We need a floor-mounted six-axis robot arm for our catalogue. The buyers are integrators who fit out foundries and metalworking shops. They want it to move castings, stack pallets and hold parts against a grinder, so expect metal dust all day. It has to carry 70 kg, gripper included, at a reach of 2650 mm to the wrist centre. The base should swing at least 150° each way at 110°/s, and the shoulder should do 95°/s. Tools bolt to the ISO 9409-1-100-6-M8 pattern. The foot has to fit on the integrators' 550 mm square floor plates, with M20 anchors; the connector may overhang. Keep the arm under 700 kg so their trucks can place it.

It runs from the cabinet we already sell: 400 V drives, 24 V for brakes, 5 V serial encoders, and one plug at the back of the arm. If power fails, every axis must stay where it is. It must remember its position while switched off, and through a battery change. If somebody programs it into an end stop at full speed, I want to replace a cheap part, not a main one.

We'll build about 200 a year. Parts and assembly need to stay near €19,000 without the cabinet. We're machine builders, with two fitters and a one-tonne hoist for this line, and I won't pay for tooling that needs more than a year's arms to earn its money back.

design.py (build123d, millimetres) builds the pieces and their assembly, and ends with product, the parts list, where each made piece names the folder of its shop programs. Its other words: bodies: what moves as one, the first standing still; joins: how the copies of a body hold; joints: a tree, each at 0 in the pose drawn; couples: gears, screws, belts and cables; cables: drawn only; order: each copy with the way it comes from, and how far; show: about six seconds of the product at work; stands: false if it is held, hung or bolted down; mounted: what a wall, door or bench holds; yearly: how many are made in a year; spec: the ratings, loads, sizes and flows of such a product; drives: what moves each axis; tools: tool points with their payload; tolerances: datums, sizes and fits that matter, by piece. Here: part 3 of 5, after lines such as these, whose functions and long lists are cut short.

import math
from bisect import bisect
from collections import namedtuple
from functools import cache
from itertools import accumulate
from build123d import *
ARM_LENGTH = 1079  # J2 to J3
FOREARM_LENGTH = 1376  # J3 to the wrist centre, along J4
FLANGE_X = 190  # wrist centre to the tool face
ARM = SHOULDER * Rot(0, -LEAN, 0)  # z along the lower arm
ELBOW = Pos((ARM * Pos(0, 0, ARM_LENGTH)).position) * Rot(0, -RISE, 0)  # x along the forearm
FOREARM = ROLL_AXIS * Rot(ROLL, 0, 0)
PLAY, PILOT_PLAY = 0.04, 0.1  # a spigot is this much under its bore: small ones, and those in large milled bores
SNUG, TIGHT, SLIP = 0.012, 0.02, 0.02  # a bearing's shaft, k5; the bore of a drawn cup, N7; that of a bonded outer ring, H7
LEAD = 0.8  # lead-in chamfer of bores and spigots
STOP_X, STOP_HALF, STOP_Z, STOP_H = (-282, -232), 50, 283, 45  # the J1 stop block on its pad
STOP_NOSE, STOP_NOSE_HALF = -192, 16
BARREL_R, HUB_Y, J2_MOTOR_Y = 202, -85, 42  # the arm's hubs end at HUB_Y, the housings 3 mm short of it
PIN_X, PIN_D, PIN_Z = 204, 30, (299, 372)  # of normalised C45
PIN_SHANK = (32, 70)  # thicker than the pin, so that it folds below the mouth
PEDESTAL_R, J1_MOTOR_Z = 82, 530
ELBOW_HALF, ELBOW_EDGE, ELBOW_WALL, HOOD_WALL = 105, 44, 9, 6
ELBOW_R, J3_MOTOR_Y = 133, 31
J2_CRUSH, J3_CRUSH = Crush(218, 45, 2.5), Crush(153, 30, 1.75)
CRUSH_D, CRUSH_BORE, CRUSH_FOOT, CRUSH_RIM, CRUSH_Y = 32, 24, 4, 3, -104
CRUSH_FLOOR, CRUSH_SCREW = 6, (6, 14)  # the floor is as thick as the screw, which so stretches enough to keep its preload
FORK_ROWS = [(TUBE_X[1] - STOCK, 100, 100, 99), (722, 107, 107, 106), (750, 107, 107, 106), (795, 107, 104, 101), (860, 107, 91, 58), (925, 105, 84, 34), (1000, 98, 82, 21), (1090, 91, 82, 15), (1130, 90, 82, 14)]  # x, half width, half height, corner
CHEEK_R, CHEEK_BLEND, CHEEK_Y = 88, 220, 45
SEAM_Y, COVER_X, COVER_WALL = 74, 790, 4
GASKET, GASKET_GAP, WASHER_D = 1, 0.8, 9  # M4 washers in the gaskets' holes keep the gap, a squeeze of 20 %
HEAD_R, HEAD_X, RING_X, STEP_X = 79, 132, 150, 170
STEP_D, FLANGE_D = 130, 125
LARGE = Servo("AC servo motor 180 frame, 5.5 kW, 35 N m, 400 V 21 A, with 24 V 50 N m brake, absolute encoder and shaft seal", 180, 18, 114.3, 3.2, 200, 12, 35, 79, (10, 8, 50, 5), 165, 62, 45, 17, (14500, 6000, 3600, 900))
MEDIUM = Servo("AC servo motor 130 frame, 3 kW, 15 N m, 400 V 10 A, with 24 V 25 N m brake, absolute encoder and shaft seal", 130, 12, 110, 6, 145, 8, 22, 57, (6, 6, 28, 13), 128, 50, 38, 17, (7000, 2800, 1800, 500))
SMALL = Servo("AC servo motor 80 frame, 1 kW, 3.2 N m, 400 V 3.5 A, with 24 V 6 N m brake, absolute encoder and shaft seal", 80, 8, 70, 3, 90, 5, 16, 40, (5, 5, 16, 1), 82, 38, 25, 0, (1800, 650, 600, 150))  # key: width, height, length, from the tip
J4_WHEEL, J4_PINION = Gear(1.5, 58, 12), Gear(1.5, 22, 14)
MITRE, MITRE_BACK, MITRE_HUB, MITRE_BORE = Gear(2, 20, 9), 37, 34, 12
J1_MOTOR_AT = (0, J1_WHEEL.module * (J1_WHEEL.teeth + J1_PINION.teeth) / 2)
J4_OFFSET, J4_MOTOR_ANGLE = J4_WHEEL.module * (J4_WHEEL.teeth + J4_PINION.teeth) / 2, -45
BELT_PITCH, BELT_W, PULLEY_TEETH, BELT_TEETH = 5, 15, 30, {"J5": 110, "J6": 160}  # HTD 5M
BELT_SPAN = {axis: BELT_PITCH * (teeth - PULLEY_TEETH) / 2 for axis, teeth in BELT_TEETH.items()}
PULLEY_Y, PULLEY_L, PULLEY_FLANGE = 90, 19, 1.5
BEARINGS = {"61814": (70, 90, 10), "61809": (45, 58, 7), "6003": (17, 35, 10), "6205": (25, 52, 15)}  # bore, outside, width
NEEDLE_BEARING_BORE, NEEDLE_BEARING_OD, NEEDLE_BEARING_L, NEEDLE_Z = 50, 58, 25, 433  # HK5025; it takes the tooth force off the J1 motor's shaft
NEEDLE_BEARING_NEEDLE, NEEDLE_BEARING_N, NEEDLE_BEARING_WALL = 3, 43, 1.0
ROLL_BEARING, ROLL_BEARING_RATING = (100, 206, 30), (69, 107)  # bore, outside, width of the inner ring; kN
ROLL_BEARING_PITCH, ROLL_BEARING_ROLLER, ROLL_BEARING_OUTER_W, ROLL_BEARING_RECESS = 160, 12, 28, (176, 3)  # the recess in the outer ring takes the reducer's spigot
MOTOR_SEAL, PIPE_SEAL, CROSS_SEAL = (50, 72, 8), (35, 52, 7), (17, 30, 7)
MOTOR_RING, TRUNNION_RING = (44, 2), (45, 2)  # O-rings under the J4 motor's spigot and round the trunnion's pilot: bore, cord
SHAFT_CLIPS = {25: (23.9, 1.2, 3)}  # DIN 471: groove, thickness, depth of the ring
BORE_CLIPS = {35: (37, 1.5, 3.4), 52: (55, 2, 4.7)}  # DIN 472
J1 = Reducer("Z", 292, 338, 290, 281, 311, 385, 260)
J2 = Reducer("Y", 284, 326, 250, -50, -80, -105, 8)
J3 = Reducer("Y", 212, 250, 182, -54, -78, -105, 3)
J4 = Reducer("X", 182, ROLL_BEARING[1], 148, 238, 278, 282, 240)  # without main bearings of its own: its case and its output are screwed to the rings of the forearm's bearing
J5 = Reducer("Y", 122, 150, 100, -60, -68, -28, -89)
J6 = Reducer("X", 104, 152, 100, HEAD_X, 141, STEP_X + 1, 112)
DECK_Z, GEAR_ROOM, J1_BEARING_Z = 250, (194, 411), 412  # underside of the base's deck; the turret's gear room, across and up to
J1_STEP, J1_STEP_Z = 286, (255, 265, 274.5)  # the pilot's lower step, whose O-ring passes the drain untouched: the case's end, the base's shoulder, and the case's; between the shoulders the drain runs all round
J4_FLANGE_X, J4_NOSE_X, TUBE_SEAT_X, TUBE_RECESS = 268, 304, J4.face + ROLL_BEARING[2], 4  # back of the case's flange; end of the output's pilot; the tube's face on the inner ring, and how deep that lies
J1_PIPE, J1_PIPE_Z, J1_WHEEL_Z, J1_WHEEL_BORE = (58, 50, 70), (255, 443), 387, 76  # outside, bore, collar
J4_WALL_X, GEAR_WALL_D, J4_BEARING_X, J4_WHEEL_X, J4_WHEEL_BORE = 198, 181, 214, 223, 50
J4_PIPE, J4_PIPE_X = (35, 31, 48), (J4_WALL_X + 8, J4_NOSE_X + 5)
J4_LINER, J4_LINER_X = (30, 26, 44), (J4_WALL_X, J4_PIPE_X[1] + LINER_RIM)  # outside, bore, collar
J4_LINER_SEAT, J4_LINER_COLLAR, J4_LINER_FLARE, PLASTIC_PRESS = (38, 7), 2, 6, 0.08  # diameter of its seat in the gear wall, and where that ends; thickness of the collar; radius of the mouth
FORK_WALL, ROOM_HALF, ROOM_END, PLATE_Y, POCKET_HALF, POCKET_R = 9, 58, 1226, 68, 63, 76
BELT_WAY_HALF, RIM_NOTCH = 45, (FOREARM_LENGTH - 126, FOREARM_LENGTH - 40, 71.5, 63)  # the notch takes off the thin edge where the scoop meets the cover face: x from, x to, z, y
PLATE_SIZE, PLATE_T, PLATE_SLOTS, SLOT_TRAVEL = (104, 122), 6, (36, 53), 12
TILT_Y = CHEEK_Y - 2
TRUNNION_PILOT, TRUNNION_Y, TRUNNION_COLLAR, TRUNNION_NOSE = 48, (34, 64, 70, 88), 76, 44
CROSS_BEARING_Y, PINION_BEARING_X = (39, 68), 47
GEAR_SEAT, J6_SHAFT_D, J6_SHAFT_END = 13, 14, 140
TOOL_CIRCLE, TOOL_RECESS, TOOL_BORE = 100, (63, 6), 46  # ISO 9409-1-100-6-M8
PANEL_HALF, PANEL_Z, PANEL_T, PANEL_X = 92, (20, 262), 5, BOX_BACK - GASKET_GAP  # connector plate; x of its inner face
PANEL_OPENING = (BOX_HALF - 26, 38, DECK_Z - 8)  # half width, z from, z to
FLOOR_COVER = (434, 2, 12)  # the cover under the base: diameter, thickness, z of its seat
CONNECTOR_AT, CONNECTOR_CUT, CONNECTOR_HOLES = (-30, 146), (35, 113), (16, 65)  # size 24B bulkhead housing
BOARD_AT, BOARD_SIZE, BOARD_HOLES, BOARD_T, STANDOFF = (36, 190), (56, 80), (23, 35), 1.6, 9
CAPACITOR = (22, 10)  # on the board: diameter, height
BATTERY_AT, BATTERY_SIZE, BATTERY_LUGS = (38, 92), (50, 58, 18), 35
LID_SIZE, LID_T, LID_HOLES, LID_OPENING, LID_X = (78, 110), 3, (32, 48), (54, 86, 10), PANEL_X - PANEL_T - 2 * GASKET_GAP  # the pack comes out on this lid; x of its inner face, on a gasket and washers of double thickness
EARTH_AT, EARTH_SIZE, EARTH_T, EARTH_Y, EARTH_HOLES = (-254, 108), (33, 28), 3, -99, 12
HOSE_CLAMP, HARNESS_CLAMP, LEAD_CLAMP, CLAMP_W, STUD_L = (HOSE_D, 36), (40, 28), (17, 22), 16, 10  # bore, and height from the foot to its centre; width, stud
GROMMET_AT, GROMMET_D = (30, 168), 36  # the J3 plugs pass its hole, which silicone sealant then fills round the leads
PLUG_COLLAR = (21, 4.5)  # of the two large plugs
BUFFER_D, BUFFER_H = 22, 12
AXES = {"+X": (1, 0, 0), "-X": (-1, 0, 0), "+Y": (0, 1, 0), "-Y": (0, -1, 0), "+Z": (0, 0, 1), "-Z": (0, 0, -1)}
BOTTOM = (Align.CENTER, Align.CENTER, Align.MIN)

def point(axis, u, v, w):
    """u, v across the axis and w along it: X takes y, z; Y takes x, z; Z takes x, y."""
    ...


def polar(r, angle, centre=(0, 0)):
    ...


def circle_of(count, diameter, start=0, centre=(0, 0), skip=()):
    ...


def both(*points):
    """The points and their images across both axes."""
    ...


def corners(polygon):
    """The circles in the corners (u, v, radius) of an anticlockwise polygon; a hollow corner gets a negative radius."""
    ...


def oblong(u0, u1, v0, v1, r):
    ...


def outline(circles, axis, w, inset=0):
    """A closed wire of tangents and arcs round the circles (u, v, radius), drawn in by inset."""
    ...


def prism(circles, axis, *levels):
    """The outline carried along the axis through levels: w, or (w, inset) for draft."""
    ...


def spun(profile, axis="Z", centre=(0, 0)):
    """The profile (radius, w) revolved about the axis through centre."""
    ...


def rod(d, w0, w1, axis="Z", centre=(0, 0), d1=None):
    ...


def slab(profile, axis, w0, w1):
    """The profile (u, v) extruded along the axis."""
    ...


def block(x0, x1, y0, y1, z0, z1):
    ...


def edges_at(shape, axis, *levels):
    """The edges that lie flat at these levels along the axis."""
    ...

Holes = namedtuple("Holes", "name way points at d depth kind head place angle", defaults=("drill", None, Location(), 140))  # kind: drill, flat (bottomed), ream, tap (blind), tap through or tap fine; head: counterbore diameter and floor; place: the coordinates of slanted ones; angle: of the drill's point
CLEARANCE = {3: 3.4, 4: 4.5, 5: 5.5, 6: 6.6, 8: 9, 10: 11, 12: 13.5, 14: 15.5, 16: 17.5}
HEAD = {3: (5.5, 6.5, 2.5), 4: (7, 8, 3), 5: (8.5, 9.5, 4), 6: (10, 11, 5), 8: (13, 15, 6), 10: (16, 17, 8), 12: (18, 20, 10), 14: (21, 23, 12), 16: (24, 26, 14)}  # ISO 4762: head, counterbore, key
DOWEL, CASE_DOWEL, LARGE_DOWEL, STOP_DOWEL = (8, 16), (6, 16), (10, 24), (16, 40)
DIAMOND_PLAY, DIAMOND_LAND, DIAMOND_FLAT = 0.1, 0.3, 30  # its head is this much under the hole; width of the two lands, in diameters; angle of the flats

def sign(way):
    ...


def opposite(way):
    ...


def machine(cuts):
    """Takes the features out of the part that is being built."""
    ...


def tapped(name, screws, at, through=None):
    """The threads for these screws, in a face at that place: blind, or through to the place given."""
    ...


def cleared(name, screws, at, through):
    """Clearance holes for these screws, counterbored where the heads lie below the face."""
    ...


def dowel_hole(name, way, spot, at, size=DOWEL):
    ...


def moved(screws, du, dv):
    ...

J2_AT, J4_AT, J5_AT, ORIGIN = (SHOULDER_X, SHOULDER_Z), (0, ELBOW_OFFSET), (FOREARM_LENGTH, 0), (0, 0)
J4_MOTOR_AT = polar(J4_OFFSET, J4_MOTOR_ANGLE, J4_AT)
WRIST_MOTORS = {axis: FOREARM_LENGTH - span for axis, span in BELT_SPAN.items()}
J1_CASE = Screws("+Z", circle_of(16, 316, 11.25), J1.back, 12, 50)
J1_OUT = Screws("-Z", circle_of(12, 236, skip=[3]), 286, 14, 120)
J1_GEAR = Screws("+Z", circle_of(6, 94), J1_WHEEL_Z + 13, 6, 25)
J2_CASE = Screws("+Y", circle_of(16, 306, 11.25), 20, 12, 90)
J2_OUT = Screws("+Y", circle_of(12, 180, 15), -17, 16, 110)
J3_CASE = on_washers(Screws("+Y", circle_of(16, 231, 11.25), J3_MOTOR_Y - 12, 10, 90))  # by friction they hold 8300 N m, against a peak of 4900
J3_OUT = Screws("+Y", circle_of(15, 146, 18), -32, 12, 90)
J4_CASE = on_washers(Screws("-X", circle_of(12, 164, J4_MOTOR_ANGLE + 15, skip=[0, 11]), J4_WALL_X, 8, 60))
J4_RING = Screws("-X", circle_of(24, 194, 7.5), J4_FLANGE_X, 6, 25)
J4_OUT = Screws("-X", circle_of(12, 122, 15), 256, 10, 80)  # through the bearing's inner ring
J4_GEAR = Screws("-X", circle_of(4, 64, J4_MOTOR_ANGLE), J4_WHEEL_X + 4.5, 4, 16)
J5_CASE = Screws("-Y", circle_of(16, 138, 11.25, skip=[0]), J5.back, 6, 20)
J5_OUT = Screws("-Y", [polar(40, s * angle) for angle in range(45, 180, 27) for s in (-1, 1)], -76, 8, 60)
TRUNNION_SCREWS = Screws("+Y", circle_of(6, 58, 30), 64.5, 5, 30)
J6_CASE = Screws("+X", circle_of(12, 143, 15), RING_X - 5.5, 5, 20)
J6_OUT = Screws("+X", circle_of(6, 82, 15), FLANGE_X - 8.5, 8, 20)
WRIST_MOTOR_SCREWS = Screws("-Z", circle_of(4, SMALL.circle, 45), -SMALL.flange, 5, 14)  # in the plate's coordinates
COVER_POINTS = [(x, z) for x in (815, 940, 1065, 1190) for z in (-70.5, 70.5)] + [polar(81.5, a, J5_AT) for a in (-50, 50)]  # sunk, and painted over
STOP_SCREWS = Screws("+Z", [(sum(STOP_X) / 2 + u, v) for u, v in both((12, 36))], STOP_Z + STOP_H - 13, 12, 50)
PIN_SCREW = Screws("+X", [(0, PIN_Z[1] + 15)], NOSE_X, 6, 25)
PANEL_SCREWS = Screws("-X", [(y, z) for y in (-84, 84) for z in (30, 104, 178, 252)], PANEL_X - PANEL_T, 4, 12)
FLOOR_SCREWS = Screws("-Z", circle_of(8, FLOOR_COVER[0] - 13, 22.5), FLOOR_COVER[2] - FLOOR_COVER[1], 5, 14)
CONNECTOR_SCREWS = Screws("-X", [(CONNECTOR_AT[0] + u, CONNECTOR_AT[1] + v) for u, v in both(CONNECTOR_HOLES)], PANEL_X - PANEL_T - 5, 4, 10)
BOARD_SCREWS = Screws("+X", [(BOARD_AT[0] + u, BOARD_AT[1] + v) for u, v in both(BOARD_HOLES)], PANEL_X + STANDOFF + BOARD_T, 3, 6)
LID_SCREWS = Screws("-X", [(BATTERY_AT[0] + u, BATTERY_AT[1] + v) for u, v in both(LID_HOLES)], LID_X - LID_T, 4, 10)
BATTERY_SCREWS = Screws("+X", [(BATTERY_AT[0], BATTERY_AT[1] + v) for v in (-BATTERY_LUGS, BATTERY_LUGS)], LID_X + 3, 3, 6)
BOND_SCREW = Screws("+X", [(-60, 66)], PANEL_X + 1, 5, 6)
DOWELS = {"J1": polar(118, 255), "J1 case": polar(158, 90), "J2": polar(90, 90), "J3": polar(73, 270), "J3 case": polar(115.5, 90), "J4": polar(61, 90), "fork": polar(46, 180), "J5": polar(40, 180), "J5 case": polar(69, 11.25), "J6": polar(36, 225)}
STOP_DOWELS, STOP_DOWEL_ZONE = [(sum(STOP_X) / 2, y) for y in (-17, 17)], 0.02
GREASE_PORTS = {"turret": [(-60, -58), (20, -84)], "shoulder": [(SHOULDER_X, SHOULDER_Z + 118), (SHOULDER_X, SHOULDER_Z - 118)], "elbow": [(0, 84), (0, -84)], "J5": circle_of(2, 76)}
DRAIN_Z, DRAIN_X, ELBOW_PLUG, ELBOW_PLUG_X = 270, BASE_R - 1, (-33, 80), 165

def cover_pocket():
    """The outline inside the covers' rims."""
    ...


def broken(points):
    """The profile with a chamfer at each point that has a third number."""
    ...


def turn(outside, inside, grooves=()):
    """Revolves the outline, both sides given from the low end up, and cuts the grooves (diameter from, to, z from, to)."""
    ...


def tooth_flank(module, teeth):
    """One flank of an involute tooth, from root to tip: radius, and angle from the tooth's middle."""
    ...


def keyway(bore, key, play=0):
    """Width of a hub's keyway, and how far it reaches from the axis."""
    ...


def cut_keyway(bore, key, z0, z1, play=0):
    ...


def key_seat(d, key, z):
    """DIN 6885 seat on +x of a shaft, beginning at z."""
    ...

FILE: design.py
J4_LINER_L, J4_LINER_FIT = J4_LINER_X[1] - J4_LINER_X[0], (J4_LINER_SEAT[0] + PLASTIC_PRESS) / 2
J4_LINER_OUTLINE = ([(J4_LINER[2] / 2, 0, 0.5), (J4_LINER[2] / 2, J4_LINER_COLLAR), (J4_LINER_FIT, J4_LINER_COLLAR), (J4_LINER_FIT, J4_LINER_SEAT[1], 0.5), (J4_LINER[0] / 2, J4_LINER_SEAT[1]), (J4_LINER[0] / 2, J4_LINER_L, 0.5)],
                    [(J4_LINER[1] / 2, 0), (J4_LINER[1] / 2, J4_LINER_L, 1)])


def make_j4_liner():
    """It stands still in the gear wall, under the edge of the motor's flange, and the pipe turns round it: nothing slides on the wrist's leads, which bend over its round mouth."""
    with BuildPart() as liner:
        turn(*J4_LINER_OUTLINE)
        fillet(min(edges_at(liner.part, "Z", 0), key=lambda e: e.length), J4_LINER_FLARE)
    return liner.part


CROSS_COLLAR_Y, CROSS_BEARINGS_END = (y + BEARINGS["6003"][2] for y in CROSS_BEARING_Y)
TRUNNION_RING_Y, CROSS_SEAL_Y = 38.5, TRUNNION_Y[3] - CROSS_SEAL[2]
TRUNNION_OUTLINE = ([((TRUNNION_PILOT - PILOT_PLAY) / 2, TRUNNION_Y[0], LEAD), ((TRUNNION_PILOT - PILOT_PLAY) / 2, TILT_Y), ((70 + SNUG) / 2, TILT_Y, LEAD), ((70 + SNUG) / 2, TRUNNION_Y[1]), (TRUNNION_COLLAR / 2, TRUNNION_Y[1]),
                     (TRUNNION_COLLAR / 2, TRUNNION_Y[2], 0.5), (TRUNNION_NOSE / 2, TRUNNION_Y[2]), (TRUNNION_NOSE / 2, TRUNNION_Y[3], 0.5)],
                    [(BEARINGS["6003"][1] / 2, TRUNNION_Y[0], LEAD), (BEARINGS["6003"][1] / 2, CROSS_BEARINGS_END), (14, CROSS_BEARINGS_END), (14, CROSS_SEAL_Y), (CROSS_SEAL[1] / 2, CROSS_SEAL_Y), (CROSS_SEAL[1] / 2, TRUNNION_Y[3], LEAD)],
                    [(30, BORE_CLIPS[35][0], CROSS_BEARING_Y[0] - BORE_CLIPS[35][1] - 0.1, CROSS_BEARING_Y[0]), (TRUNNION_RING[0], TRUNNION_PILOT + 2, TRUNNION_RING_Y - 1.4, TRUNNION_RING_Y + 1.4)])
TRUNNION_CUTS = [cleared("screws", TRUNNION_SCREWS._replace(way="+Z"), TRUNNION_Y[2], TILT_Y)]


def make_trunnion():
    """It carries the tilt housing in the far cheek and the cross shaft inside it, and its seals keep the wrist's grease off the belt; z = 0 is the wrist centre."""
    with BuildPart() as trunnion:
        turn(*TRUNNION_OUTLINE)
        machine(TRUNNION_CUTS)
    return trunnion.part


GEAR_KEY, PULLEY_KEY = (4, 4, 16), SMALL.key[:3]
GEAR_KEY_Z, PULLEY_KEY_Z, J6_KEY_Z = 17, PULLEY_Y + 1, J6_SHAFT_END - 20
SHAFT_END = PULLEY_Y + PULLEY_L
CROSS_SHAFT_OUTLINE = ([((MITRE_BORE - 0.02) / 2, GEAR_SEAT, 0.5), ((MITRE_BORE - 0.02) / 2, MITRE_BACK), ((17 + SNUG) / 2, MITRE_BACK, 0.5), ((17 + SNUG) / 2, CROSS_COLLAR_Y), (11, CROSS_COLLAR_Y), (11, CROSS_BEARING_Y[1]),
                        ((17 + SNUG) / 2, CROSS_BEARING_Y[1]), ((17 + SNUG) / 2, PULLEY_Y - 1.5), ((SMALL.shaft - 0.02) / 2, PULLEY_Y), ((SMALL.shaft - 0.02) / 2, SHAFT_END, 0.5)], [(0, GEAR_SEAT), (0, SHAFT_END)])
CROSS_SEAL_TRACK = (CROSS_BEARINGS_END, TRUNNION_Y[3])  # induction-hardened and ground, as DIN 3760 asks under a lip
CROSS_SHAFT_CUTS = [key_seat(MITRE_BORE, GEAR_KEY, GEAR_KEY_Z), key_seat(SMALL.shaft, PULLEY_KEY, PULLEY_KEY_Z)]
PINION_BEARING_END = PINION_BEARING_X + BEARINGS["6205"][2]
PINION_SHAFT_OUTLINE = ([((MITRE_BORE - 0.02) / 2, GEAR_SEAT, 0.5), ((MITRE_BORE - 0.02) / 2, MITRE_BACK), (15.5, MITRE_BACK, 0.5), (15.5, PINION_BEARING_X), ((25 + SNUG) / 2, PINION_BEARING_X), ((25 + SNUG) / 2, PINION_BEARING_END + 5, LEAD), (9, PINION_BEARING_END + 5), (9, J6.rear - 1),
                         ((J6_SHAFT_D - 0.02) / 2, J6.rear - 1), ((J6_SHAFT_D - 0.02) / 2, J6_SHAFT_END, LEAD)],
                        [(0, GEAR_SEAT), (0, J6_SHAFT_END)], [(SHAFT_CLIPS[25][0], 28, PINION_BEARING_END, PINION_BEARING_END + SHAFT_CLIPS[25][1] + 0.1)])
PINION_SHAFT_CUTS = [key_seat(MITRE_BORE, GEAR_KEY, GEAR_KEY_Z), key_seat(J6_SHAFT_D, PULLEY_KEY, J6_KEY_Z)]


def make_cross_shaft():
    with BuildPart() as shaft:
        turn(*CROSS_SHAFT_OUTLINE)
        machine(CROSS_SHAFT_CUTS)
    return shaft.part


def make_pinion_shaft():
    with BuildPart() as shaft:
        turn(*PINION_SHAFT_OUTLINE)
        machine(PINION_SHAFT_CUTS)
    return shaft.part


RING_OUTLINE = ([(HEAD_R, HEAD_X + 0.5, 0.5), (HEAD_R, RING_X, 1)], [(J6.flange / 2 + 0.2, HEAD_X + 0.5, 0.5), (J6.flange / 2 + 0.2, J6.back), (STEP_D / 2 + 0.2, J6.back, 0.5), (STEP_D / 2 + 0.2, RING_X)])
RING_CUTS = [cleared("screws", J6_CASE._replace(way="+Z"), RING_X, J6.back)]


def make_wrist_ring():
    """It clamps the J6 reducer's flange to the tilt housing."""
    with BuildPart() as ring:
        turn(*RING_OUTLINE)
        machine(RING_CUTS)
    return ring.part


FLANGE_OUTLINE = ([(FLANGE_D / 2, J6.face, 0.5), (FLANGE_D / 2, FLANGE_X, 1)], [(TOOL_BORE / 2, J6.face, LEAD), (TOOL_BORE / 2, FLANGE_X - TOOL_RECESS[1]), (TOOL_RECESS[0] / 2, FLANGE_X - TOOL_RECESS[1]), (TOOL_RECESS[0] / 2, FLANGE_X, LEAD)])
FLANGE_CUTS = [cleared("screws", J6_OUT._replace(way="+Z"), FLANGE_X, J6.face), Holes("tool threads", "+Z", circle_of(6, TOOL_CIRCLE), FLANGE_X, 8, 13, "tap"),
               Holes("tool dowel", "+Z", [polar(TOOL_CIRCLE / 2, 90)], FLANGE_X, 8, 10, "ream"), dowel_hole("J6 dowel", "-Z", DOWELS["J6"], J6.face)]


def make_tool_flange():
    """The face of ISO 9409-1-100-6-M8: six threads, the 63 H7 recess, the 8 H7 dowel hole and the rim of 125."""
    with BuildPart() as flange:
        turn(*FLANGE_OUTLINE)
        machine(FLANGE_CUTS)
    return flange.part


PIN_L = PIN_Z[1] - PIN_Z[0]
PIN_OUTLINE = ([(PIN_D / 2, 0, 1.5), (PIN_D / 2, PIN_L - 4), ((PIN_SHANK[0] - PLAY) / 2, PIN_L), ((PIN_SHANK[0] - PLAY) / 2, PIN_L + PIN_SHANK[1], LEAD)], [(0, 0), (0, PIN_L + PIN_SHANK[1])])
PIN_CUTS = [Holes("screw", "+X", [(0, PIN_SCREW.points[0][1] - PIN_Z[0])], PIN_SHANK[0] / 2, PIN_SCREW.d, PIN_SHANK[0] + 3, "tap through")]


def make_stop_pin():
    with BuildPart() as pin:
        turn(*PIN_OUTLINE)
        machine(PIN_CUTS)
    return pin.part


def crush_outline(cup):
    """A foot for the screw, a thin waist that folds, and a rim that spreads the blow."""
    hole, bore = CLEARANCE[CRUSH_SCREW[0]] / 2, CRUSH_BORE / 2
    return ([(CRUSH_D / 2, 0, 0.5), (CRUSH_D / 2, cup.length, 0.5)], [(hole, 0), (hole, CRUSH_FLOOR), (bore, CRUSH_FLOOR), (bore, cup.length, 0.5)],
            [(CRUSH_BORE + 2 * cup.wall, CRUSH_D + 2, CRUSH_FOOT, cup.length - CRUSH_RIM)])


def make_j2_crush_cup():
    with BuildPart() as cup:
        turn(*crush_outline(J2_CRUSH))
    return cup.part


def make_j3_crush_cup():
    with BuildPart() as cup:
        turn(*crush_outline(J3_CRUSH))
    return cup.part


STOP_PLAN = corners([(STOP_X[0], -STOP_HALF, 3), (STOP_X[1], -STOP_HALF, 3), (STOP_X[1], -STOP_NOSE_HALF, 9), (STOP_NOSE, -STOP_NOSE_HALF, 3), (STOP_NOSE, STOP_NOSE_HALF, 3), (STOP_X[1], STOP_NOSE_HALF, 9), (STOP_X[1], STOP_HALF, 3), (STOP_X[0], STOP_HALF, 3)])
STOP_BUFFER = (-PIN_X, 33)
STOP_CUTS = [cleared("screws", STOP_SCREWS._replace(seat=STOP_SCREWS.seat - STOP_Z), STOP_H, 0), *[dowel_hole("dowels", "-Z", p, 0, STOP_DOWEL) for p in STOP_DOWELS],
             Holes("buffers", "+Y", [STOP_BUFFER], STOP_NOSE_HALF, 6, 2 * STOP_NOSE_HALF + 2, "tap through")]


def make_stop_block():
    with BuildPart() as stop:
        add(prism(STOP_PLAN, "Z", 0, STOP_H))
        machine(STOP_CUTS)
    return stop.part


MOTOR_PLATE_CUTS = [Holes("motor threads", "+Z", WRIST_MOTOR_SCREWS.points, PLATE_T, 5, PLATE_T + 2, "tap through")]


def make_motor_plate():
    """The motor slides on its slots to tighten the belt."""
    with BuildPart() as plate:
        with BuildSketch():
            RectangleRounded(*PLATE_SIZE, 6)
            Circle(SMALL.pilot / 2 + 0.2, mode=Mode.SUBTRACT)
            with Locations(*both(PLATE_SLOTS)):
                SlotCenterToCenter(SLOT_TRAVEL, 6, mode=Mode.SUBTRACT)
        extrude(amount=PLATE_T)
        machine(MOTOR_PLATE_CUTS)
    return plate.part


CONNECTOR_PLATE_CUTS = [*[tapped(name, screws._replace(way="+Z"), PANEL_T, 0) for name, screws in (("connector", CONNECTOR_SCREWS), ("lid", LID_SCREWS), ("earth stud", BOND_SCREW))],
                        Holes("standoffs", "+Z", BOARD_SCREWS.points, PANEL_T, 4.2, PANEL_T, "ream")]


def make_connector_plate():
    with BuildPart() as plate:
        with BuildSketch():
            with Locations((0, sum(PANEL_Z) / 2)):
                RectangleRounded(2 * PANEL_HALF, PANEL_Z[1] - PANEL_Z[0], 6)
            with Locations(CONNECTOR_AT):
                RectangleRounded(*CONNECTOR_CUT, 3, mode=Mode.SUBTRACT)
            with Locations(BATTERY_AT):
                RectangleRounded(*LID_OPENING, mode=Mode.SUBTRACT)
            with Locations(*PANEL_SCREWS.points):
                Circle((PANEL_SCREWS.d + 1) / 2, mode=Mode.SUBTRACT)
        extrude(amount=PANEL_T)
        machine(CONNECTOR_PLATE_CUTS)
    return plate.part


def make_panel_gasket():
    half, z0, z1 = PANEL_OPENING
    with BuildPart() as gasket:
        with BuildSketch():
            with Locations((0, sum(PANEL_Z) / 2)):
                RectangleRounded(2 * PANEL_HALF, PANEL_Z[1] - PANEL_Z[0], 6)
            with Locations((0, (z0 + z1) / 2)):
                RectangleRounded(2 * half + 2, z1 - z0 + 2, 9, mode=Mode.SUBTRACT)
            with Locations(*PANEL_SCREWS.points):
                Circle(WASHER_D / 2 + 0.05, mode=Mode.SUBTRACT)
        extrude(amount=GASKET)
    return gasket.part


LID_CUTS = [tapped("battery", moved(BATTERY_SCREWS, -BATTERY_AT[0], -BATTERY_AT[1])._replace(way="+Z"), LID_T, 0)]


def make_battery_lid():
    """The cells are changed on it, with the connector plate shut."""
    with BuildPart() as lid:
        with BuildSketch():
            RectangleRounded(*LID_SIZE, 6)
            with Locations(*both(LID_HOLES)):
                Circle((LID_SCREWS.d + 1) / 2, mode=Mode.SUBTRACT)
        extrude(amount=LID_T)
        machine(LID_CUTS)
    return lid.part


def make_lid_gasket():
    with BuildPart() as gasket:
        with BuildSketch():
            RectangleRounded(*LID_SIZE, 6)
            RectangleRounded(*LID_OPENING, mode=Mode.SUBTRACT)
            with Locations(*both(LID_HOLES)):
                Circle(WASHER_D / 2 + 0.05, mode=Mode.SUBTRACT)
        extrude(amount=2 * GASKET)
    return gasket.part


def make_floor_cover():
    with BuildPart() as cover:
        with BuildSketch():
            Circle(FLOOR_COVER[0] / 2)
            with Locations(*FLOOR_SCREWS.points):
                Circle((FLOOR_SCREWS.d + 1) / 2, mode=Mode.SUBTRACT)
        extrude(amount=FLOOR_COVER[1])
    return cover.part


def make_earth_plate():
    with BuildPart() as plate:
        with BuildSketch():
            RectangleRounded(*EARTH_SIZE, 4)
            with Locations((-EARTH_HOLES, 0), (EARTH_HOLES, 0)):
                Circle(CLEARANCE[4] / 2, mode=Mode.SUBTRACT)
        extrude(amount=EARTH_T)
    return plate.part


def gasket_outlines():
    """Outside and inside of a side cover's gasket."""
    half = FORK_ROWS[-1][2] - 4
    edge = [(COVER_X + 7, 4 - half, 4), (ROOM_END - 10, 20 - half, 20), *[(x, 0.5 - RIM_NOTCH[2] - 20, -20) for x in (RIM_NOTCH[0] + 6, RIM_NOTCH[1] - 20)]]
    outer = [*edge, (FOREARM_LENGTH, 0, CHEEK_R - 0.3), *[(x, -z, r) for x, z, r in edge[::-1]]]
    return outer, [(u, v, r + 0.3) for u, v, r in cover_pocket()]


def make_cover_gasket():
    outer, inner = gasket_outlines()
    with BuildPart() as gasket:
        add(prism(outer, "Z", 0, GASKET))
        add([prism(inner, "Z", 0, GASKET), *[rod(WASHER_D + 0.1, 0, GASKET, "Z", p) for p in COVER_POINTS]], mode=Mode.SUBTRACT)
    return gasket.part


def make_battery_board():
    """It feeds the six encoders from the lithium pack while the cabinet is off, and from its capacitor while the pack is changed."""
    with BuildPart() as board:
        with BuildSketch():
            Rectangle(*BOARD_SIZE)
            with Locations(*both(BOARD_HOLES)):
                Circle(1.6, mode=Mode.SUBTRACT)
        extrude(amount=BOARD_T)
        add(rod(CAPACITOR[0], BOARD_T - 1, BOARD_T + CAPACITOR[1]))
    return board.part


def hexagon(across, z0, z1):
    return slab(circle_of(6, across / math.cos(math.pi / 6)), "Z", z0, z1)


@cache
def make_cap_screw(d, length):
    """ISO 4762."""
    head, _, key = HEAD[d]
    with BuildPart() as screw:
        turn([(d / 2, -length, 0.1 * d), (d / 2, 0), (head / 2, 0), (head / 2, d, 0.1 * d)], [(0, -length), (0, d)])
        add(hexagon(key, 0.45 * d, d), mode=Mode.SUBTRACT)
    return screw.part


@cache
def make_socket_plug(d, length):
    """DIN 906 plug or ISO 4026 set screw, from its top face down."""
    with BuildPart() as plug:
        turn([(d / 2, -length, 0.6), (d / 2, 0)], [(0, -length), (0, 0)])
        add(hexagon(d / 2, -0.4 * length, 0), mode=Mode.SUBTRACT)
    return plug.part

def make_collar_plug():
    """DIN 908, with a seal in its collar; z = 0 is its seat."""
    with BuildPart() as plug:
        turn([(8, -10, 0.8), (8, 0), (PLUG_COLLAR[0] / 2, 0), (PLUG_COLLAR[0] / 2, PLUG_COLLAR[1], 0.5)], [(0, -10), (0, PLUG_COLLAR[1])])
        add(hexagon(8, -3, PLUG_COLLAR[1]), mode=Mode.SUBTRACT)
    return plug.part


@cache
def make_ring(outer, bore, height):
    """A washer, a standoff or a bearing's ring."""
    with BuildPart() as ring:
        Cylinder(outer / 2, height, align=BOTTOM)
        Hole(bore / 2)
    return ring.part


def make_inner_ring(name):
    d, outer, width = BEARINGS[name]
    return make_ring(d + 0.32 * (outer - d), d, width)


def make_outer_ring(name):
    d, outer, width = BEARINGS[name]
    return make_ring(outer, d + 0.32 * (outer - d) + 0.1, width)


def make_needle_bearing_cup():
    with BuildPart() as cup:
        Cylinder(NEEDLE_BEARING_OD / 2, NEEDLE_BEARING_L)
        fillet(cup.edges().filter_by(GeomType.CIRCLE), 0.8 * NEEDLE_BEARING_WALL)  # drawn and rolled over
        Cylinder(NEEDLE_BEARING_OD / 2 - NEEDLE_BEARING_WALL, NEEDLE_BEARING_L - 2 * NEEDLE_BEARING_WALL, mode=Mode.SUBTRACT)
        Cylinder(NEEDLE_BEARING_BORE / 2 + 0.2 * NEEDLE_BEARING_NEEDLE, NEEDLE_BEARING_L, mode=Mode.SUBTRACT)  # the lips keep the cage in
    return Pos(0, 0, NEEDLE_BEARING_L / 2) * cup.part


def make_needle_bearing_needles():
    middle, room = (NEEDLE_BEARING_BORE + NEEDLE_BEARING_NEEDLE) / 2, NEEDLE_BEARING_L - 2 * NEEDLE_BEARING_WALL
    with BuildPart() as needles:
        Cylinder(middle + 0.25 * NEEDLE_BEARING_NEEDLE, room - 0.2)  # the cage
        Cylinder(middle - 0.2 * NEEDLE_BEARING_NEEDLE, room, mode=Mode.SUBTRACT)
        with PolarLocations(middle, NEEDLE_BEARING_N):
            Cylinder(NEEDLE_BEARING_NEEDLE / 2 - 0.01, room - 0.4 * NEEDLE_BEARING_NEEDLE - 0.6)
    return Pos(0, 0, NEEDLE_BEARING_L / 2) * needles.part


ROLL_TRACK, ROLL_V, ROLL_GAP = ROLL_BEARING_PITCH / 2, ROLL_BEARING_ROLLER / math.sqrt(2), 0.25
ROLL_FRONT = J4.back + ROLL_BEARING_OUTER_W
ROLL_X = (J4.face + ROLL_FRONT) / 2
ROLL_OUTER_HOLES = [tapped("", J4_RING, J4.back)]
ROLL_INNER_HOLES = [cleared("", J4_OUT._replace(seat=J4.face), J4.face, TUBE_SEAT_X), Holes("", "-X", [DOWELS["J4"]], J4.face, DOWEL[0], ROLL_BEARING[2], "ream")]


def make_roll_bearing_outer():
    """The V is the rollers' track; x as along the forearm."""
    r, recess, floor = ROLL_TRACK + ROLL_GAP, ROLL_BEARING_RECESS[0] / 2, J4.back + ROLL_BEARING_RECESS[1]
    with BuildPart() as ring:
        add(spun(broken([(recess, J4.back, 0.5), (ROLL_BEARING[1] / 2, J4.back, 0.5), (ROLL_BEARING[1] / 2, ROLL_FRONT, LEAD), (r, ROLL_FRONT), (r, ROLL_X + ROLL_V), (r + ROLL_V, ROLL_X), (r, ROLL_X - ROLL_V), (r, floor), (recess, floor)]), "X"))
        machine(ROLL_OUTER_HOLES)
    return ring.part


def make_roll_bearing_inner():
    r, bore, nose = ROLL_TRACK - ROLL_GAP, ROLL_BEARING[0] / 2, (J4.output - PLAY) / 2
    ridge = [(r, ROLL_X - ROLL_V), (ROLL_TRACK, ROLL_X - ROLL_V), (ROLL_TRACK + ROLL_V, ROLL_X), (ROLL_TRACK, ROLL_X + ROLL_V), (r, ROLL_X + ROLL_V)]
    with BuildPart() as ring:
        add(spun(broken([(bore, J4.face, LEAD), (r, J4.face), *ridge, (r, ROLL_FRONT), (nose, ROLL_FRONT), (nose, TUBE_SEAT_X, LEAD), (bore, TUBE_SEAT_X)]), "X"))
        machine(ROLL_INNER_HOLES)
    return ring.part


@cache
def make_dowel(d, length):
    """The lower half is pressed in, and ends just under the joint's face; the round head slides into its hole"""
    shank, head, neck = (d + TIGHT) / 2, (d - SLIP) / 2, length / 2 - 0.5
    with BuildPart() as dowel:
        turn([(shank, 0, 0.1 * d), (shank, neck), (head, neck), (head, length, 0.1 * d)], [(0, 0), (0, length)])
    return dowel.part


@cache
def make_diamond_dowel(d, length):
    """The lower half is pressed in, and ends just under the joint's face; the head bears on two lands, at +y and -y."""
    shank, head, neck, land = (d + TIGHT) / 2, (d - DIAMOND_PLAY) / 2, length / 2 - 0.5, DIAMOND_LAND * d / 2
    slope = math.tan(math.radians(DIAMOND_FLAT))
    ridge = land + slope * math.sqrt(head ** 2 - land ** 2)
    with BuildPart() as dowel:
        turn([(shank, 0, 0.1 * d), (shank, neck), (head, neck), (head, length, 0.1 * d)], [(0, 0), (0, length)])
        with BuildSketch(Plane.XY.offset(neck)):
            Circle(d)
            Polygon((ridge, 0), (0, ridge / slope), (-ridge, 0), (0, -ridge / slope), align=None, mode=Mode.SUBTRACT)
        extrude(amount=length - neck, mode=Mode.SUBTRACT)
    return dowel.part


@cache
def make_key(width, height, length):
    """DIN 6885 A, lying along z with its back toward +x."""
    with BuildPart() as key:
        add(prism([(0, width / 2, width / 2), (0, length - width / 2, width / 2)], "X", 0, height))
    return key.part


def make_circlip(bore, outer, thickness):
    with BuildPart() as clip:
        add(make_ring(outer, bore, thickness))
        add(block(0, outer, -bore / 12, bore / 12, 0, thickness), mode=Mode.SUBTRACT)
    return clip.part


@cache
def make_o_ring(bore, cord):
    with BuildPart() as ring:
        Torus((bore + cord) / 2, cord / 2)
    return ring.part


@cache
def make_lip_seal(d, outer, width):
    """DIN 3760 A; the open side, at +z, faces the grease."""
    r, h = d / 2, (outer - d) / 2
    ring = [(0.93, 0), (1, 0.1), (1, 0.9), (0.93, 1), (0.76, 1), (0.72, 0.95), (0.72, 0.28)]
    lip = [(0.3, 0.28), (0.25, 0.42), (0.36, 0.6), (0.36, 0.88), (0.23, 0.95), (0, 0.72), (0.2, 0.28), (0.22, 0)]
    with BuildPart() as seal:
        add(spun([(r + a * h, b * width) for a, b in ring] + [(r + a * width, b * width) for a, b in lip]))
    return seal.part


# ---------------------------------------------------------------- servo motors: z = 0 is the flange's face, the shaft points to +z, the plugs to +x
def plug_tips(servo):
    """Where the power and brake lead, and the encoder lead, end."""
    reach = servo.square / 2 + (12 if servo is SMALL else 52)
    return (reach, 0, -servo.stator - servo.brake / 2), (reach - (0 if servo is SMALL else 22), 0, -servo.stator - servo.brake - servo.encoder / 2)


def motor_frame(servo, z0, z1):
    """A length of the frame: square, with the corners drawn in for the screws."""
    half, relief = servo.square / 2 - 1, servo.circle / 2 - HEAD[servo.screw][0] / 2 - 2
    return block(-half, half, -half, half, z0, z1) & block(-relief, relief, -relief, relief, z0, z1).rotate(Axis.Z, 45)


@cache
def make_motor_stator(servo):
    half = servo.square / 2
    with BuildPart() as stator:
        add(block(-half, half, -half, half, -servo.flange, 0) & rod(servo.circle * 1.15, -servo.flange, 0))
        add([motor_frame(servo, -servo.stator, -servo.flange), rod(servo.pilot - PILOT_PLAY, 0, servo.pilot_h)])
        add([rod(servo.square * 0.55 + 1, 12 - servo.stator, -servo.flange - 4), rod(servo.shaft + 3.1, -servo.stator, servo.pilot_h)], mode=Mode.SUBTRACT)
        add([rod(CLEARANCE[servo.screw], -servo.flange, 0, "Z", p) for p in circle_of(4, servo.circle, 45)], mode=Mode.SUBTRACT)
    return stator.part


@cache
def make_motor_rotor(servo):
    """The shaft with its magnets, its key and the thread in its end."""
    width, height, length, tip = servo.key
    neck, back = (servo.shaft + 3) / 2, -servo.stator - servo.brake - servo.encoder / 2
    with BuildPart() as rotor:
        turn([(neck, back), (neck, 13 - servo.stator), (servo.square * 0.275, 13 - servo.stator), (servo.square * 0.275, -servo.flange - 5), (neck, -servo.flange - 5), (neck, servo.pilot_h), ((servo.shaft - 0.02) / 2, servo.pilot_h), ((servo.shaft - 0.02) / 2, servo.shaft_l, LEAD)],
             [(0, back), (0, servo.shaft_l)])
        add(make_key(width - 0.02, height, length).translate((servo.shaft / 2 - 0.6 * height, 0, servo.shaft_l - tip - length)))
        if servo is MEDIUM:
            add(rod(8, servo.shaft_l - 24, servo.shaft_l), mode=Mode.SUBTRACT)
    return rotor.part


@cache
def make_motor_brake(servo):
    """The spring-applied brake, with the power plug; on the large motor, its terminal box too."""
    z0, z1, (x, _, z) = -servo.stator - servo.brake, -servo.stator, plug_tips(servo)[0]
    with BuildPart() as brake:
        add(motor_frame(servo, z0, z1))
        if servo is SMALL:
            add(rod(18, 30, x, "X", (0, z)))  # its plug passes the J4 liner beside the other leads
        else:
            add([block(40, x - 26, -23, 23, z - 22, z + 22), rod(32, x - 26, x, "X", (0, z))])
        if servo is LARGE:
            add(block(-servo.square / 2 - 34, -servo.square / 2 + 9, -76, 76, z0, z1 - 2))
        Hole((servo.shaft + 3.1) / 2)
    return brake.part


@cache
def make_motor_encoder(servo):
    """The encoder under its finned cap."""
    z1, r, (x, _, z) = -servo.stator - servo.brake, servo.square / 2 - 6, plug_tips(servo)[1]
    z0 = z1 - servo.encoder
    with BuildPart() as encoder:
        turn([(r, z0, r / 10), (r, z1)], [(0, z0), (0, z - 1), ((servo.shaft + 4) / 2, z - 1), ((servo.shaft + 4) / 2, z1)])
        add(block(r - 6, x, -8, 8, z - 7, z + 7))
        for k in range(-(servo.fins // 2), servo.fins // 2 + 1) if servo.fins else ():
            u = k * r / 11
            reach = math.sqrt((0.96 * r) ** 2 - u ** 2)
            add(block(u - 1.2, u + 1.2, -reach, reach, z0 - servo.square // 13, z0 + r / 8))
    return encoder.part


# ---------------------------------------------------------------- cycloidal reducers, in the coordinates of their joints: case, output carrier and input gear
GAP = 0.05
J4_SPIGOT = ((ROLL_BEARING_RECESS[0] - PLAY) / 2, J4.back + ROLL_BEARING_RECESS[1] - 0.5)
CASE_PROFILES = {
    "J1": [(131, 266), (137, 266), (137, J1_STEP_Z[0]), (J1_STEP / 2 - PILOT_PLAY / 2, J1_STEP_Z[0], LEAD), (J1_STEP / 2 - PILOT_PLAY / 2, J1_STEP_Z[2]), (J1.pilot / 2 - PILOT_PLAY / 2, J1_STEP_Z[2], LEAD), (J1.pilot / 2 - PILOT_PLAY / 2, J1.seat),
           (J1.flange / 2, J1.seat), (J1.flange / 2, J1.back), (J1.pilot / 2, J1.back), (J1.pilot / 2, 365, 1), (131, 365)],
    "J2": [(J2.output / 2, J2.rear - 2), (J2.pilot / 2 - PILOT_PLAY / 2, J2.rear - 2, LEAD), (J2.pilot / 2 - PILOT_PLAY / 2, J2.seat), (J2.flange / 2, J2.seat), (J2.flange / 2, J2.back), (J2.pilot / 2, J2.back), (J2.pilot / 2, J2.face + 8, 1), (J2.output / 2, J2.face + 8)],
    "J3": [(J3.output / 2, J3.rear - 2), (J3.pilot / 2 - 3, J3.rear - 2), (J3.pilot / 2 - 3, J3.seat + 15), (J3.pilot / 2 - PILOT_PLAY / 2, J3.seat + 15, LEAD), (J3.pilot / 2 - PILOT_PLAY / 2, J3.seat), (J3.flange / 2, J3.seat), (J3.flange / 2, J3.back),
           (J3.pilot / 2, J3.back), (J3.pilot / 2, J3.face + 8, 1), (J3.output / 2, J3.face + 8)],
    "J4": [(J4.output / 2, J4.seat), (J4.pilot / 2 - PILOT_PLAY / 2, J4.seat, LEAD), (J4.pilot / 2 - PILOT_PLAY / 2, J4_FLANGE_X), (J4.flange / 2, J4_FLANGE_X, 0.5), (J4.flange / 2, J4.back),
           (J4_SPIGOT[0], J4.back), (*J4_SPIGOT, 0.5), (J4.output / 2, J4_SPIGOT[1])],
    "J5": [(J5.output / 2, J5.rear + 6), (J5.pilot / 2, J5.rear + 6, 2), (J5.pilot / 2, J5.back), (J5.flange / 2, J5.back, 0.5), (J5.flange / 2, J5.seat), (J5.pilot / 2 - PILOT_PLAY / 2, J5.seat), (J5.pilot / 2 - PILOT_PLAY / 2, -CHEEK_Y, LEAD), (J5.output / 2, -CHEEK_Y)],
    "J6": [(44, J6.rear), (J6.pilot / 2 - PILOT_PLAY / 2, J6.rear, LEAD), (J6.pilot / 2 - PILOT_PLAY / 2, J6.seat), (J6.flange / 2, J6.seat), (J6.flange / 2, J6.back), (STEP_D / 2, J6.back), (STEP_D / 2, STEP_X, 1), (J6.output / 2, STEP_X), (J6.output / 2, 145), (44, 145)]}
OUTPUT_PROFILES = {
    "J1": [(J1_PIPE[0] / 2, J1.rear), (136, J1.rear), (136, 266 - GAP), (131 - GAP, 266 - GAP), (131 - GAP, 365 + GAP), (J1.output / 2 - PILOT_PLAY / 2, 365 + GAP), (J1.output / 2 - PILOT_PLAY / 2, J1.face, LEAD), (57, J1.face), (57, 373 - GAP), (42, 373 - GAP), (42, 330), (J1_PIPE[0] / 2, 330)],
    "J2": [(0, J2.face), (J2.output / 2 - PILOT_PLAY / 2, J2.face, LEAD), (J2.output / 2 - PILOT_PLAY / 2, J2.rear), (25 + GAP, J2.rear), (25 + GAP, -20), (31, -20), (31, -46), (0, -46)],
    "J3": [(0, J3.face), (J3.output / 2 - PILOT_PLAY / 2, J3.face, LEAD), (J3.output / 2 - PILOT_PLAY / 2, J3.rear), (25 + GAP, J3.rear), (25 + GAP, -20), (31, -20), (31, -46), (0, -46)],
    "J4": [(38, J4.rear), (J4.output / 2 - PILOT_PLAY / 2, J4.rear), (J4.output / 2 - PILOT_PLAY / 2, J4.face, LEAD), ((ROLL_BEARING[0] - PLAY) / 2, J4.face), ((ROLL_BEARING[0] - PLAY) / 2, J4_NOSE_X, LEAD),
           (J4_PIPE[0] / 2, J4_NOSE_X), (J4_PIPE[0] / 2, 266), (26, 266), (26, 249 + GAP), (38, 249 + GAP)],
    "J5": [(0, J5.face), (J5.output / 2 - PILOT_PLAY / 2, J5.face, LEAD), (J5.output / 2 - PILOT_PLAY / 2, J5.rear), (12 + GAP, J5.rear), (12 + GAP, -60), (18, -60), (18, -38), (0, -38)],
    "J6": [(0, 146), (19, 146), (19, 122), (14 + GAP, 122), (14 + GAP, J6.rear + 1), (44 - GAP, J6.rear + 1), (44 - GAP, 145 + GAP), (J6.output / 2 - GAP, 145 + GAP), (J6.output / 2 - GAP, J6.face), ((TOOL_BORE - PLAY) / 2, J6.face), ((TOOL_BORE - PLAY) / 2, J6.face + 4, LEAD), (0, J6.face + 4)]}
INPUT_PROFILES = {
    "J1": [(31, 332), (42 - GAP, 332), (42 - GAP, 373), (55, 373), (55, J1_WHEEL_Z), ((J1_WHEEL_BORE - 0.02) / 2, J1_WHEEL_Z), ((J1_WHEEL_BORE - 0.02) / 2, J1_BEARING_Z), (35, J1_BEARING_Z), (35, J1_BEARING_Z + 11, LEAD), (31, J1_BEARING_Z + 11)],
    "J2": [(0, -46 + GAP), (31 - GAP, -46 + GAP), (31 - GAP, -20 - GAP), (25, -20 - GAP), (25, J2_MOTOR_Y - 4, LEAD), (LARGE.shaft / 2, J2_MOTOR_Y - 4, LEAD), (LARGE.shaft / 2, -40), (0, -40)],
    "J3": [(0, -46 + GAP), (31 - GAP, -46 + GAP), (31 - GAP, -20 - GAP), (25, -20 - GAP), (25, J3_MOTOR_Y - 7, LEAD), (MEDIUM.shaft / 2, J3_MOTOR_Y - 7, LEAD), (MEDIUM.shaft / 2, -36), (0, -36)],
    "J4": [(19, 264), (26 - GAP, 264), (26 - GAP, 249), (37, 249), (37, J4_WHEEL_X + J4_WHEEL.width), ((J4_WHEEL_BORE - 0.02) / 2, J4_WHEEL_X + J4_WHEEL.width), ((J4_WHEEL_BORE - 0.02) / 2, J4_BEARING_X + 7), (22.5, J4_BEARING_X + 7), (22.5, J4_BEARING_X, 0.5), (19, J4_BEARING_X)],
    "J5": [(0, -38 - GAP), (18 - GAP, -38 - GAP), (18 - GAP, -60 + GAP), (12, -60 + GAP), (12, -PULLEY_Y), ((SMALL.shaft - 0.02) / 2, -PULLEY_Y), ((SMALL.shaft - 0.02) / 2, -SHAFT_END, LEAD), (0, -SHAFT_END)],
    "J6": [(J6_SHAFT_D / 2, J6.rear, 0.5), (14, J6.rear), (14, 122 + GAP), (19 - GAP, 122 + GAP), (19 - GAP, 146 - GAP), (0, 146 - GAP), (0, J6_SHAFT_END + 2), (J6_SHAFT_D / 2, J6_SHAFT_END + 2)]}
CASE_HOLES = {"J1": [cleared("", J1_CASE, J1.back, J1.seat), dowel_hole("", "-Z", DOWELS["J1 case"], J1.seat, LARGE_DOWEL), Holes("", "+X", [(0, DRAIN_Z)], J1_STEP / 2, 6, 13)], "J2": [tapped("", J2_CASE, J2.seat, J2.back)],
              "J3": [tapped("", J3_CASE, J3.seat, J3.back), dowel_hole("", "+Y", DOWELS["J3 case"], J3.seat, CASE_DOWEL)], "J4": [tapped("", J4_CASE, J4.seat), cleared("", J4_RING, J4_FLANGE_X, J4.back)],
              "J5": [cleared("", J5_CASE, J5.back, J5.seat), dowel_hole("", "-Y", DOWELS["J5 case"], J5.back, CASE_DOWEL)], "J6": [cleared("", J6_CASE._replace(seat=J6.back), J6.back, J6.seat)]}
REDUCERS = {"J1": (J1, J1_OUT, (15000, 38000, 1900)), "J2": (J2, J2_OUT, (16000, 36000, 900)), "J3": (J3, J3_OUT, (9000, 17000, 1000)), "J4": (J4, J4_OUT, (3200, 5300, 550)), "J5": (J5, J5_OUT, (1900, 3200, 300)), "J6": (J6, J6_OUT, (2300, 2500, 200))}  # with grams
OUTPUT_HOLES = {name: [tapped("", screws, unit.face) if name == "J6" else cleared("", screws, unit.rear, unit.face), dowel_hole("", screws.way if name == "J6" else opposite(screws.way), DOWELS[name], unit.face)._replace(depth=DOWEL[1] / 2 - 1),
                       *[Holes("", screws.way, GREASE_PORTS["J5"], unit.rear, 10, 12, "tap fine")] * (name == "J5")] for name, (unit, screws, _) in REDUCERS.items()}
INPUT_HOLES = {"J1": [tapped("", J1_GEAR, J1_WHEEL_Z, 373)], "J4": [tapped("", J4_GEAR, J4_WHEEL_X + J4_WHEEL.width)]}
Ring = namedtuple("Ring", "d cord places")  # O-rings round a pilot of that diameter
CASE_RINGS = {"J1": Ring(J1.pilot, 2, [DRAIN_Z + 7.5]), "J2": Ring(J2.pilot, 3, [J2.seat + 9]), "J3": Ring(J3.pilot, 3, [J3.seat + 9]), "J4": Ring(J4.pilot, 2, [J4.seat + 5]), "J5": Ring(J5.pilot, 2, [J5.seat + 6]), "J6": Ring(J6.pilot, 2, [J6.seat - 9])}
DRAIN_RING = Ring(J1_STEP, 2, [DRAIN_Z - 10])
OUTPUT_RINGS = {"J1": Ring(J1.output, 3, [J1.face - 4]), "J2": Ring(J2.output, 2, [J2.face + 3]), "J3": Ring(J3.output, 2, [J3.face + 3])}


def ring_size(ring):
    """Bore and cord; the groove's floor has that bore, which squeezes the cord by 17 to 25 %."""
    return round(ring.d - 1.6 * ring.cord), ring.cord


def cut_ring_grooves(ring, axis):
    r, half = ring_size(ring)[0] / 2, 0.72 * ring.cord
    add([spun([(r, w - half), (r + ring.cord, w - half), (r + ring.cord, w + half), (r, w + half)], axis) for w in ring.places], mode=Mode.SUBTRACT)


def make_reducer_case(name):
    axis = REDUCERS[name][0].axis
    with BuildPart() as case:
        add(spun(broken(CASE_PROFILES[name]), axis))
        machine(CASE_HOLES[name])
        cut_ring_grooves(CASE_RINGS[name], axis)
        if name == "J1":
            cut_ring_grooves(DRAIN_RING, axis)
    return case.part


def make_reducer_output(name):
    with BuildPart() as output:
        add(spun(broken(OUTPUT_PROFILES[name]), REDUCERS[name][0].axis))
        machine(OUTPUT_HOLES[name])
        if name in OUTPUT_RINGS:
            cut_ring_grooves(OUTPUT_RINGS[name], REDUCERS[name][0].axis)
    return output.part


def make_reducer_input(name):
    with BuildPart() as gear:
        add(spun(broken(INPUT_PROFILES[name]), REDUCERS[name][0].axis))
        machine(INPUT_HOLES.get(name, []))
        if name in ("J2", "J3"):
            width, reach = keyway(*((LARGE.shaft, LARGE.key) if name == "J2" else (MEDIUM.shaft, MEDIUM.key)))
            add(block(0, reach, -35, 50, -width / 2, width / 2), mode=Mode.SUBTRACT)
        if name == "J5":
            add(make_key(PULLEY_KEY[0] - 0.02, *PULLEY_KEY[1:]).translate((SMALL.shaft / 2 - 0.6 * PULLEY_KEY[1], 0, PULLEY_KEY_Z)).rotate(Axis.X, 90))
        if name == "J6":
            width, reach = keyway(J6_SHAFT_D, PULLEY_KEY)
            add(block(J6.rear, J6_SHAFT_END, 0, reach, -width / 2, width / 2), mode=Mode.SUBTRACT)
    return gear.part


# ---------------------------------------------------------------- wrist drives
def make_pulley():
    """HTD 5M with two flanges, a keyway on +x and a set screw through the teeth on +y."""
    r = PULLEY_TEETH * BELT_PITCH / math.tau - 0.57
    with BuildSketch() as groove:
        Polygon((0.3, 1.65), (-2.16, 1.52), (-2.16, -1.52), (0.3, -1.65), align=None)
        fillet(groove.vertices().sort_by(Axis.X)[:2], 1.45)
    with BuildPart() as pulley:
        with BuildSketch(Plane.XY.offset(PULLEY_FLANGE)):
            Circle(r)
            with PolarLocations(r, PULLEY_TEETH):
                add(groove.sketch, mode=Mode.SUBTRACT)
        extrude(amount=PULLEY_L - 2 * PULLEY_FLANGE)
        add([rod(2 * r + 5, 0, PULLEY_FLANGE), rod(2 * r + 5, PULLEY_L - PULLEY_FLANGE, PULLEY_L)])
        add([rod(SMALL.shaft, 0, PULLEY_L), rod(5, 0, r + 1, "Y", (0, PULLEY_L / 2))], mode=Mode.SUBTRACT)
        cut_keyway(SMALL.shaft, SMALL.key, 0, PULLEY_L)
    return pulley.part


def make_belt(axis):
    """HTD 5M, round two equal pulleys, at x = 0 and at the belt's span."""
    r, span = PULLEY_TEETH * BELT_PITCH / math.tau, BELT_SPAN[axis]

    def along(s, h):
        lap, s = divmod(s, span + math.pi * r)
        x, y = (s, r + h) if s < span else (span + (r + h) * math.sin((s - span) / r), (r + h) * math.cos((s - span) / r))
        return (span - x, -y) if lap else (x, y)

    tooth = [(-1.8, 0), (-1.35, 1), (-0.6, 1.9), (0.6, 1.9), (1.35, 1), (1.8, 0)]
    with BuildPart() as belt:
        add(prism([(0, 0, r + 1.2), (span, 0, r + 1.2)], "Z", -BELT_W / 2, BELT_W / 2))
        add(slab([along((k + 0.5) * BELT_PITCH + s, -0.57 - h) for k in range(BELT_TEETH[axis]) for s, h in tooth], "Z", -BELT_W, BELT_W), mode=Mode.SUBTRACT)
    return belt.part


def make_mitre_gear():
    """Straight teeth on a 45 degree cone whose apex is the origin; a tooth and the keyway on +x, a set screw on +y."""
    cone = MITRE.module * MITRE.teeth / 2 * math.sqrt(2)
    toe = 1 - MITRE.width / cone

    def heel(r, angle):
        up, side = polar(r, angle)
        return Vector(up / math.sqrt(2), side, (2 * cone - up) / math.sqrt(2))

    flank = tooth_flank(MITRE.module, MITRE.teeth * math.sqrt(2))
    flank = [(flank[0][0] - 0.5, flank[1][1]), *[(r, a - 0.12) for r, a in flank[1:]]]
    rim = [heel(r, -a) for r, a in flank] + [heel(r, a) for r, a in flank[::-1]]
    tooth = Solid.make_loft([Wire.make_polygon([p * k for p in rim]) for k in (1, toe)], ruled=True)
    root = heel(cone - 1.25 * MITRE.module, 0)
    with BuildPart() as gear:
        add(spun([(0, root.Z * toe), (root.X * toe, root.Z * toe), (root.X, root.Z), (root.X, root.Z + 2), (MITRE_HUB / 2, root.Z + 3), (MITRE_HUB / 2, MITRE_BACK), (0, MITRE_BACK)]))
        add([tooth.rotate(Axis.Z, 360 * k / MITRE.teeth) for k in range(MITRE.teeth)])
        add([rod(MITRE_BORE, 0, MITRE_BACK), rod(5, 0, MITRE_HUB, "Y", (0, MITRE_BACK - 6))], mode=Mode.SUBTRACT)
        cut_keyway(MITRE_BORE, GEAR_KEY, 0, MITRE_BACK)
    return gear.part


# ---------------------------------------------------------------- fittings
def make_connector_housing():
    """Size 24B bulkhead housing with its insert and a locking lever at each end."""
    with BuildPart() as housing:
        add([prism(oblong(-21.5, 21.5, -70, 70, 4), "Z", 0, 5), prism(oblong(-21.5, 21.5, -58, 58, 5), "Z", 5, 40), block(-17, 17, -52, 52, -PANEL_T - 1, 0), block(-17, 17, -52, 52, 40, 52)])
        for s in (-1, 1):
            for x0 in (-24, 21.5):
                add(slab([(s * 30, 18), (s * 44, 14), (s * 83, 30), (s * 83, 40), (s * 56, 38), (s * 46, 58), (s * 30, 58), (s * 38, 40)], "X", x0, x0 + 2.5))
            add(rod(14, -24, 24, "X", (s * 77, 34)))
        add([rod(CLEARANCE[4], 0, 5, "Z", p) for p in both(CONNECTOR_HOLES)], mode=Mode.SUBTRACT)
    return housing.part


def make_connector_hood():
    with BuildPart() as hood:
        add(Solid.make_loft([outline(oblong(-x, x, -y, y, 5), "Z", z) for x, y, z in ((21.4, 57, 40), (21.4, 53, 88), (19, 42, 126))], ruled=True))
        add(block(-17.1, 17.1, -52.1, 52.1, 40, 53), mode=Mode.SUBTRACT)
        for s in (-1, 1):  # a raised cap with a sunk field, and two ribs that run up to it
            add(slab([(-38, 124), (-50, 96), (-18, 85), (18, 85), (50, 96), (38, 124)], "X", s * 17, s * 23))
            add(slab([(-32, 119), (-41, 99), (-17, 91), (17, 91), (41, 99), (32, 119)], "X", s * 22, s * 24), mode=Mode.SUBTRACT)
            add([slab([(y - 1, 70), (y + 1, 70), (y + 1, 86), (y - 1, 86)], "X", s * 20, s * 22.4) for y in (-16, 16)])
        add([rod(8, -26, 26, "X", (y, 63)) for y in (-32, 32)])
    return hood.part


def make_battery():
    x, y, z = BATTERY_SIZE
    with BuildPart() as pack:
        add([prism(oblong(-x / 2, x / 2, -y / 2, y / 2, 3), "Z", 0, z), prism(oblong(-6, 6, -BATTERY_LUGS - 5, BATTERY_LUGS + 5, 3), "Z", 0, 3)])
        add([rod(CLEARANCE[3], 0, 3, "Z", (0, v)) for v in (-BATTERY_LUGS, BATTERY_LUGS)], mode=Mode.SUBTRACT)
    return pack.part


def make_buffer():
    with BuildPart() as buffer:
        turn([(3, -10), (3, 0), (BUFFER_D / 2, 0), (BUFFER_D / 2, BUFFER_H, 2)], [(0, -10), (0, BUFFER_H)])
    return buffer.part


def make_clamp(d, height):
    """Shut, as it grips the hose or the leads, which run along x."""
    with BuildPart() as clamp:
        add([rod(d + 6, -CLAMP_W / 2, CLAMP_W / 2, "X", (0, height)), block(-CLAMP_W / 2, CLAMP_W / 2, -9, 9, 0, height), rod(6, -STUD_L, 0)])
        add(rod(d - 0.4, -CLAMP_W, CLAMP_W, "X", (0, height)), mode=Mode.SUBTRACT)
    return clamp.part


def make_grommet():
    r = GROMMET_D / 2
    with BuildPart() as grommet:
        turn([(r + 3, -ELBOW_WALL - 2), (r + 3, -ELBOW_WALL), (r, -ELBOW_WALL), (r, 0), (r + 3, 0), (r + 3, 2, 1)], [(9, -ELBOW_WALL - 2), (9, 2)])
    return grommet.part


# ================================================================ where everything goes
def frame(way, centre, w, turn=0):
    """A place on an axis: z points along way, and x lies at the angle turn across it."""
    return Plane(origin=point(way[1], *centre, w), x_dir=point(way[1], *polar(1, turn), 0), z_dir=AXES[way]).location


def clocking(name, way, face, size=DOWEL):
    """The place of a diamond dowel whose head stands out of the face toward way; x points away from the pilot."""
    u, v = DOWELS[name]
    return frame(way, (u, v), face - sign(way) * size[1] / 2, math.degrees(math.atan2(v, u)))


WORLD = Location()
ARM_TOP = ARM * Pos(0, 0, ARM_LENGTH)
MOTORS = {"J1": frame("-Z", J1_MOTOR_AT, J1_MOTOR_Z, 90), "J2": frame("-Y", J2_AT, J2_MOTOR_Y, -90), "J3": ELBOW * frame("-Y", ORIGIN, J3_MOTOR_Y, -90), "J4": ELBOW * frame("+X", J4_MOTOR_AT, J4_WALL_X, J4_MOTOR_ANGLE + 90),
          "J5": FOREARM * frame("-Y", (WRIST_MOTORS["J5"], 0), -PLATE_Y, 180), "J6": FOREARM * frame("+Y", (WRIST_MOTORS["J6"], 0), PLATE_Y, 180)}
SERVOS = {"J1": MEDIUM, "J2": LARGE, "J3": MEDIUM, "J4": SMALL, "J5": SMALL, "J6": SMALL}
ROTORS = {axis: MOTORS[axis] * Rot(0, 0, turn) for axis, turn in {"J1": 180, "J2": 90, "J3": 90, "J4": 90 + 180 / J4_PINION.teeth, "J5": 0, "J6": 0}.items()}
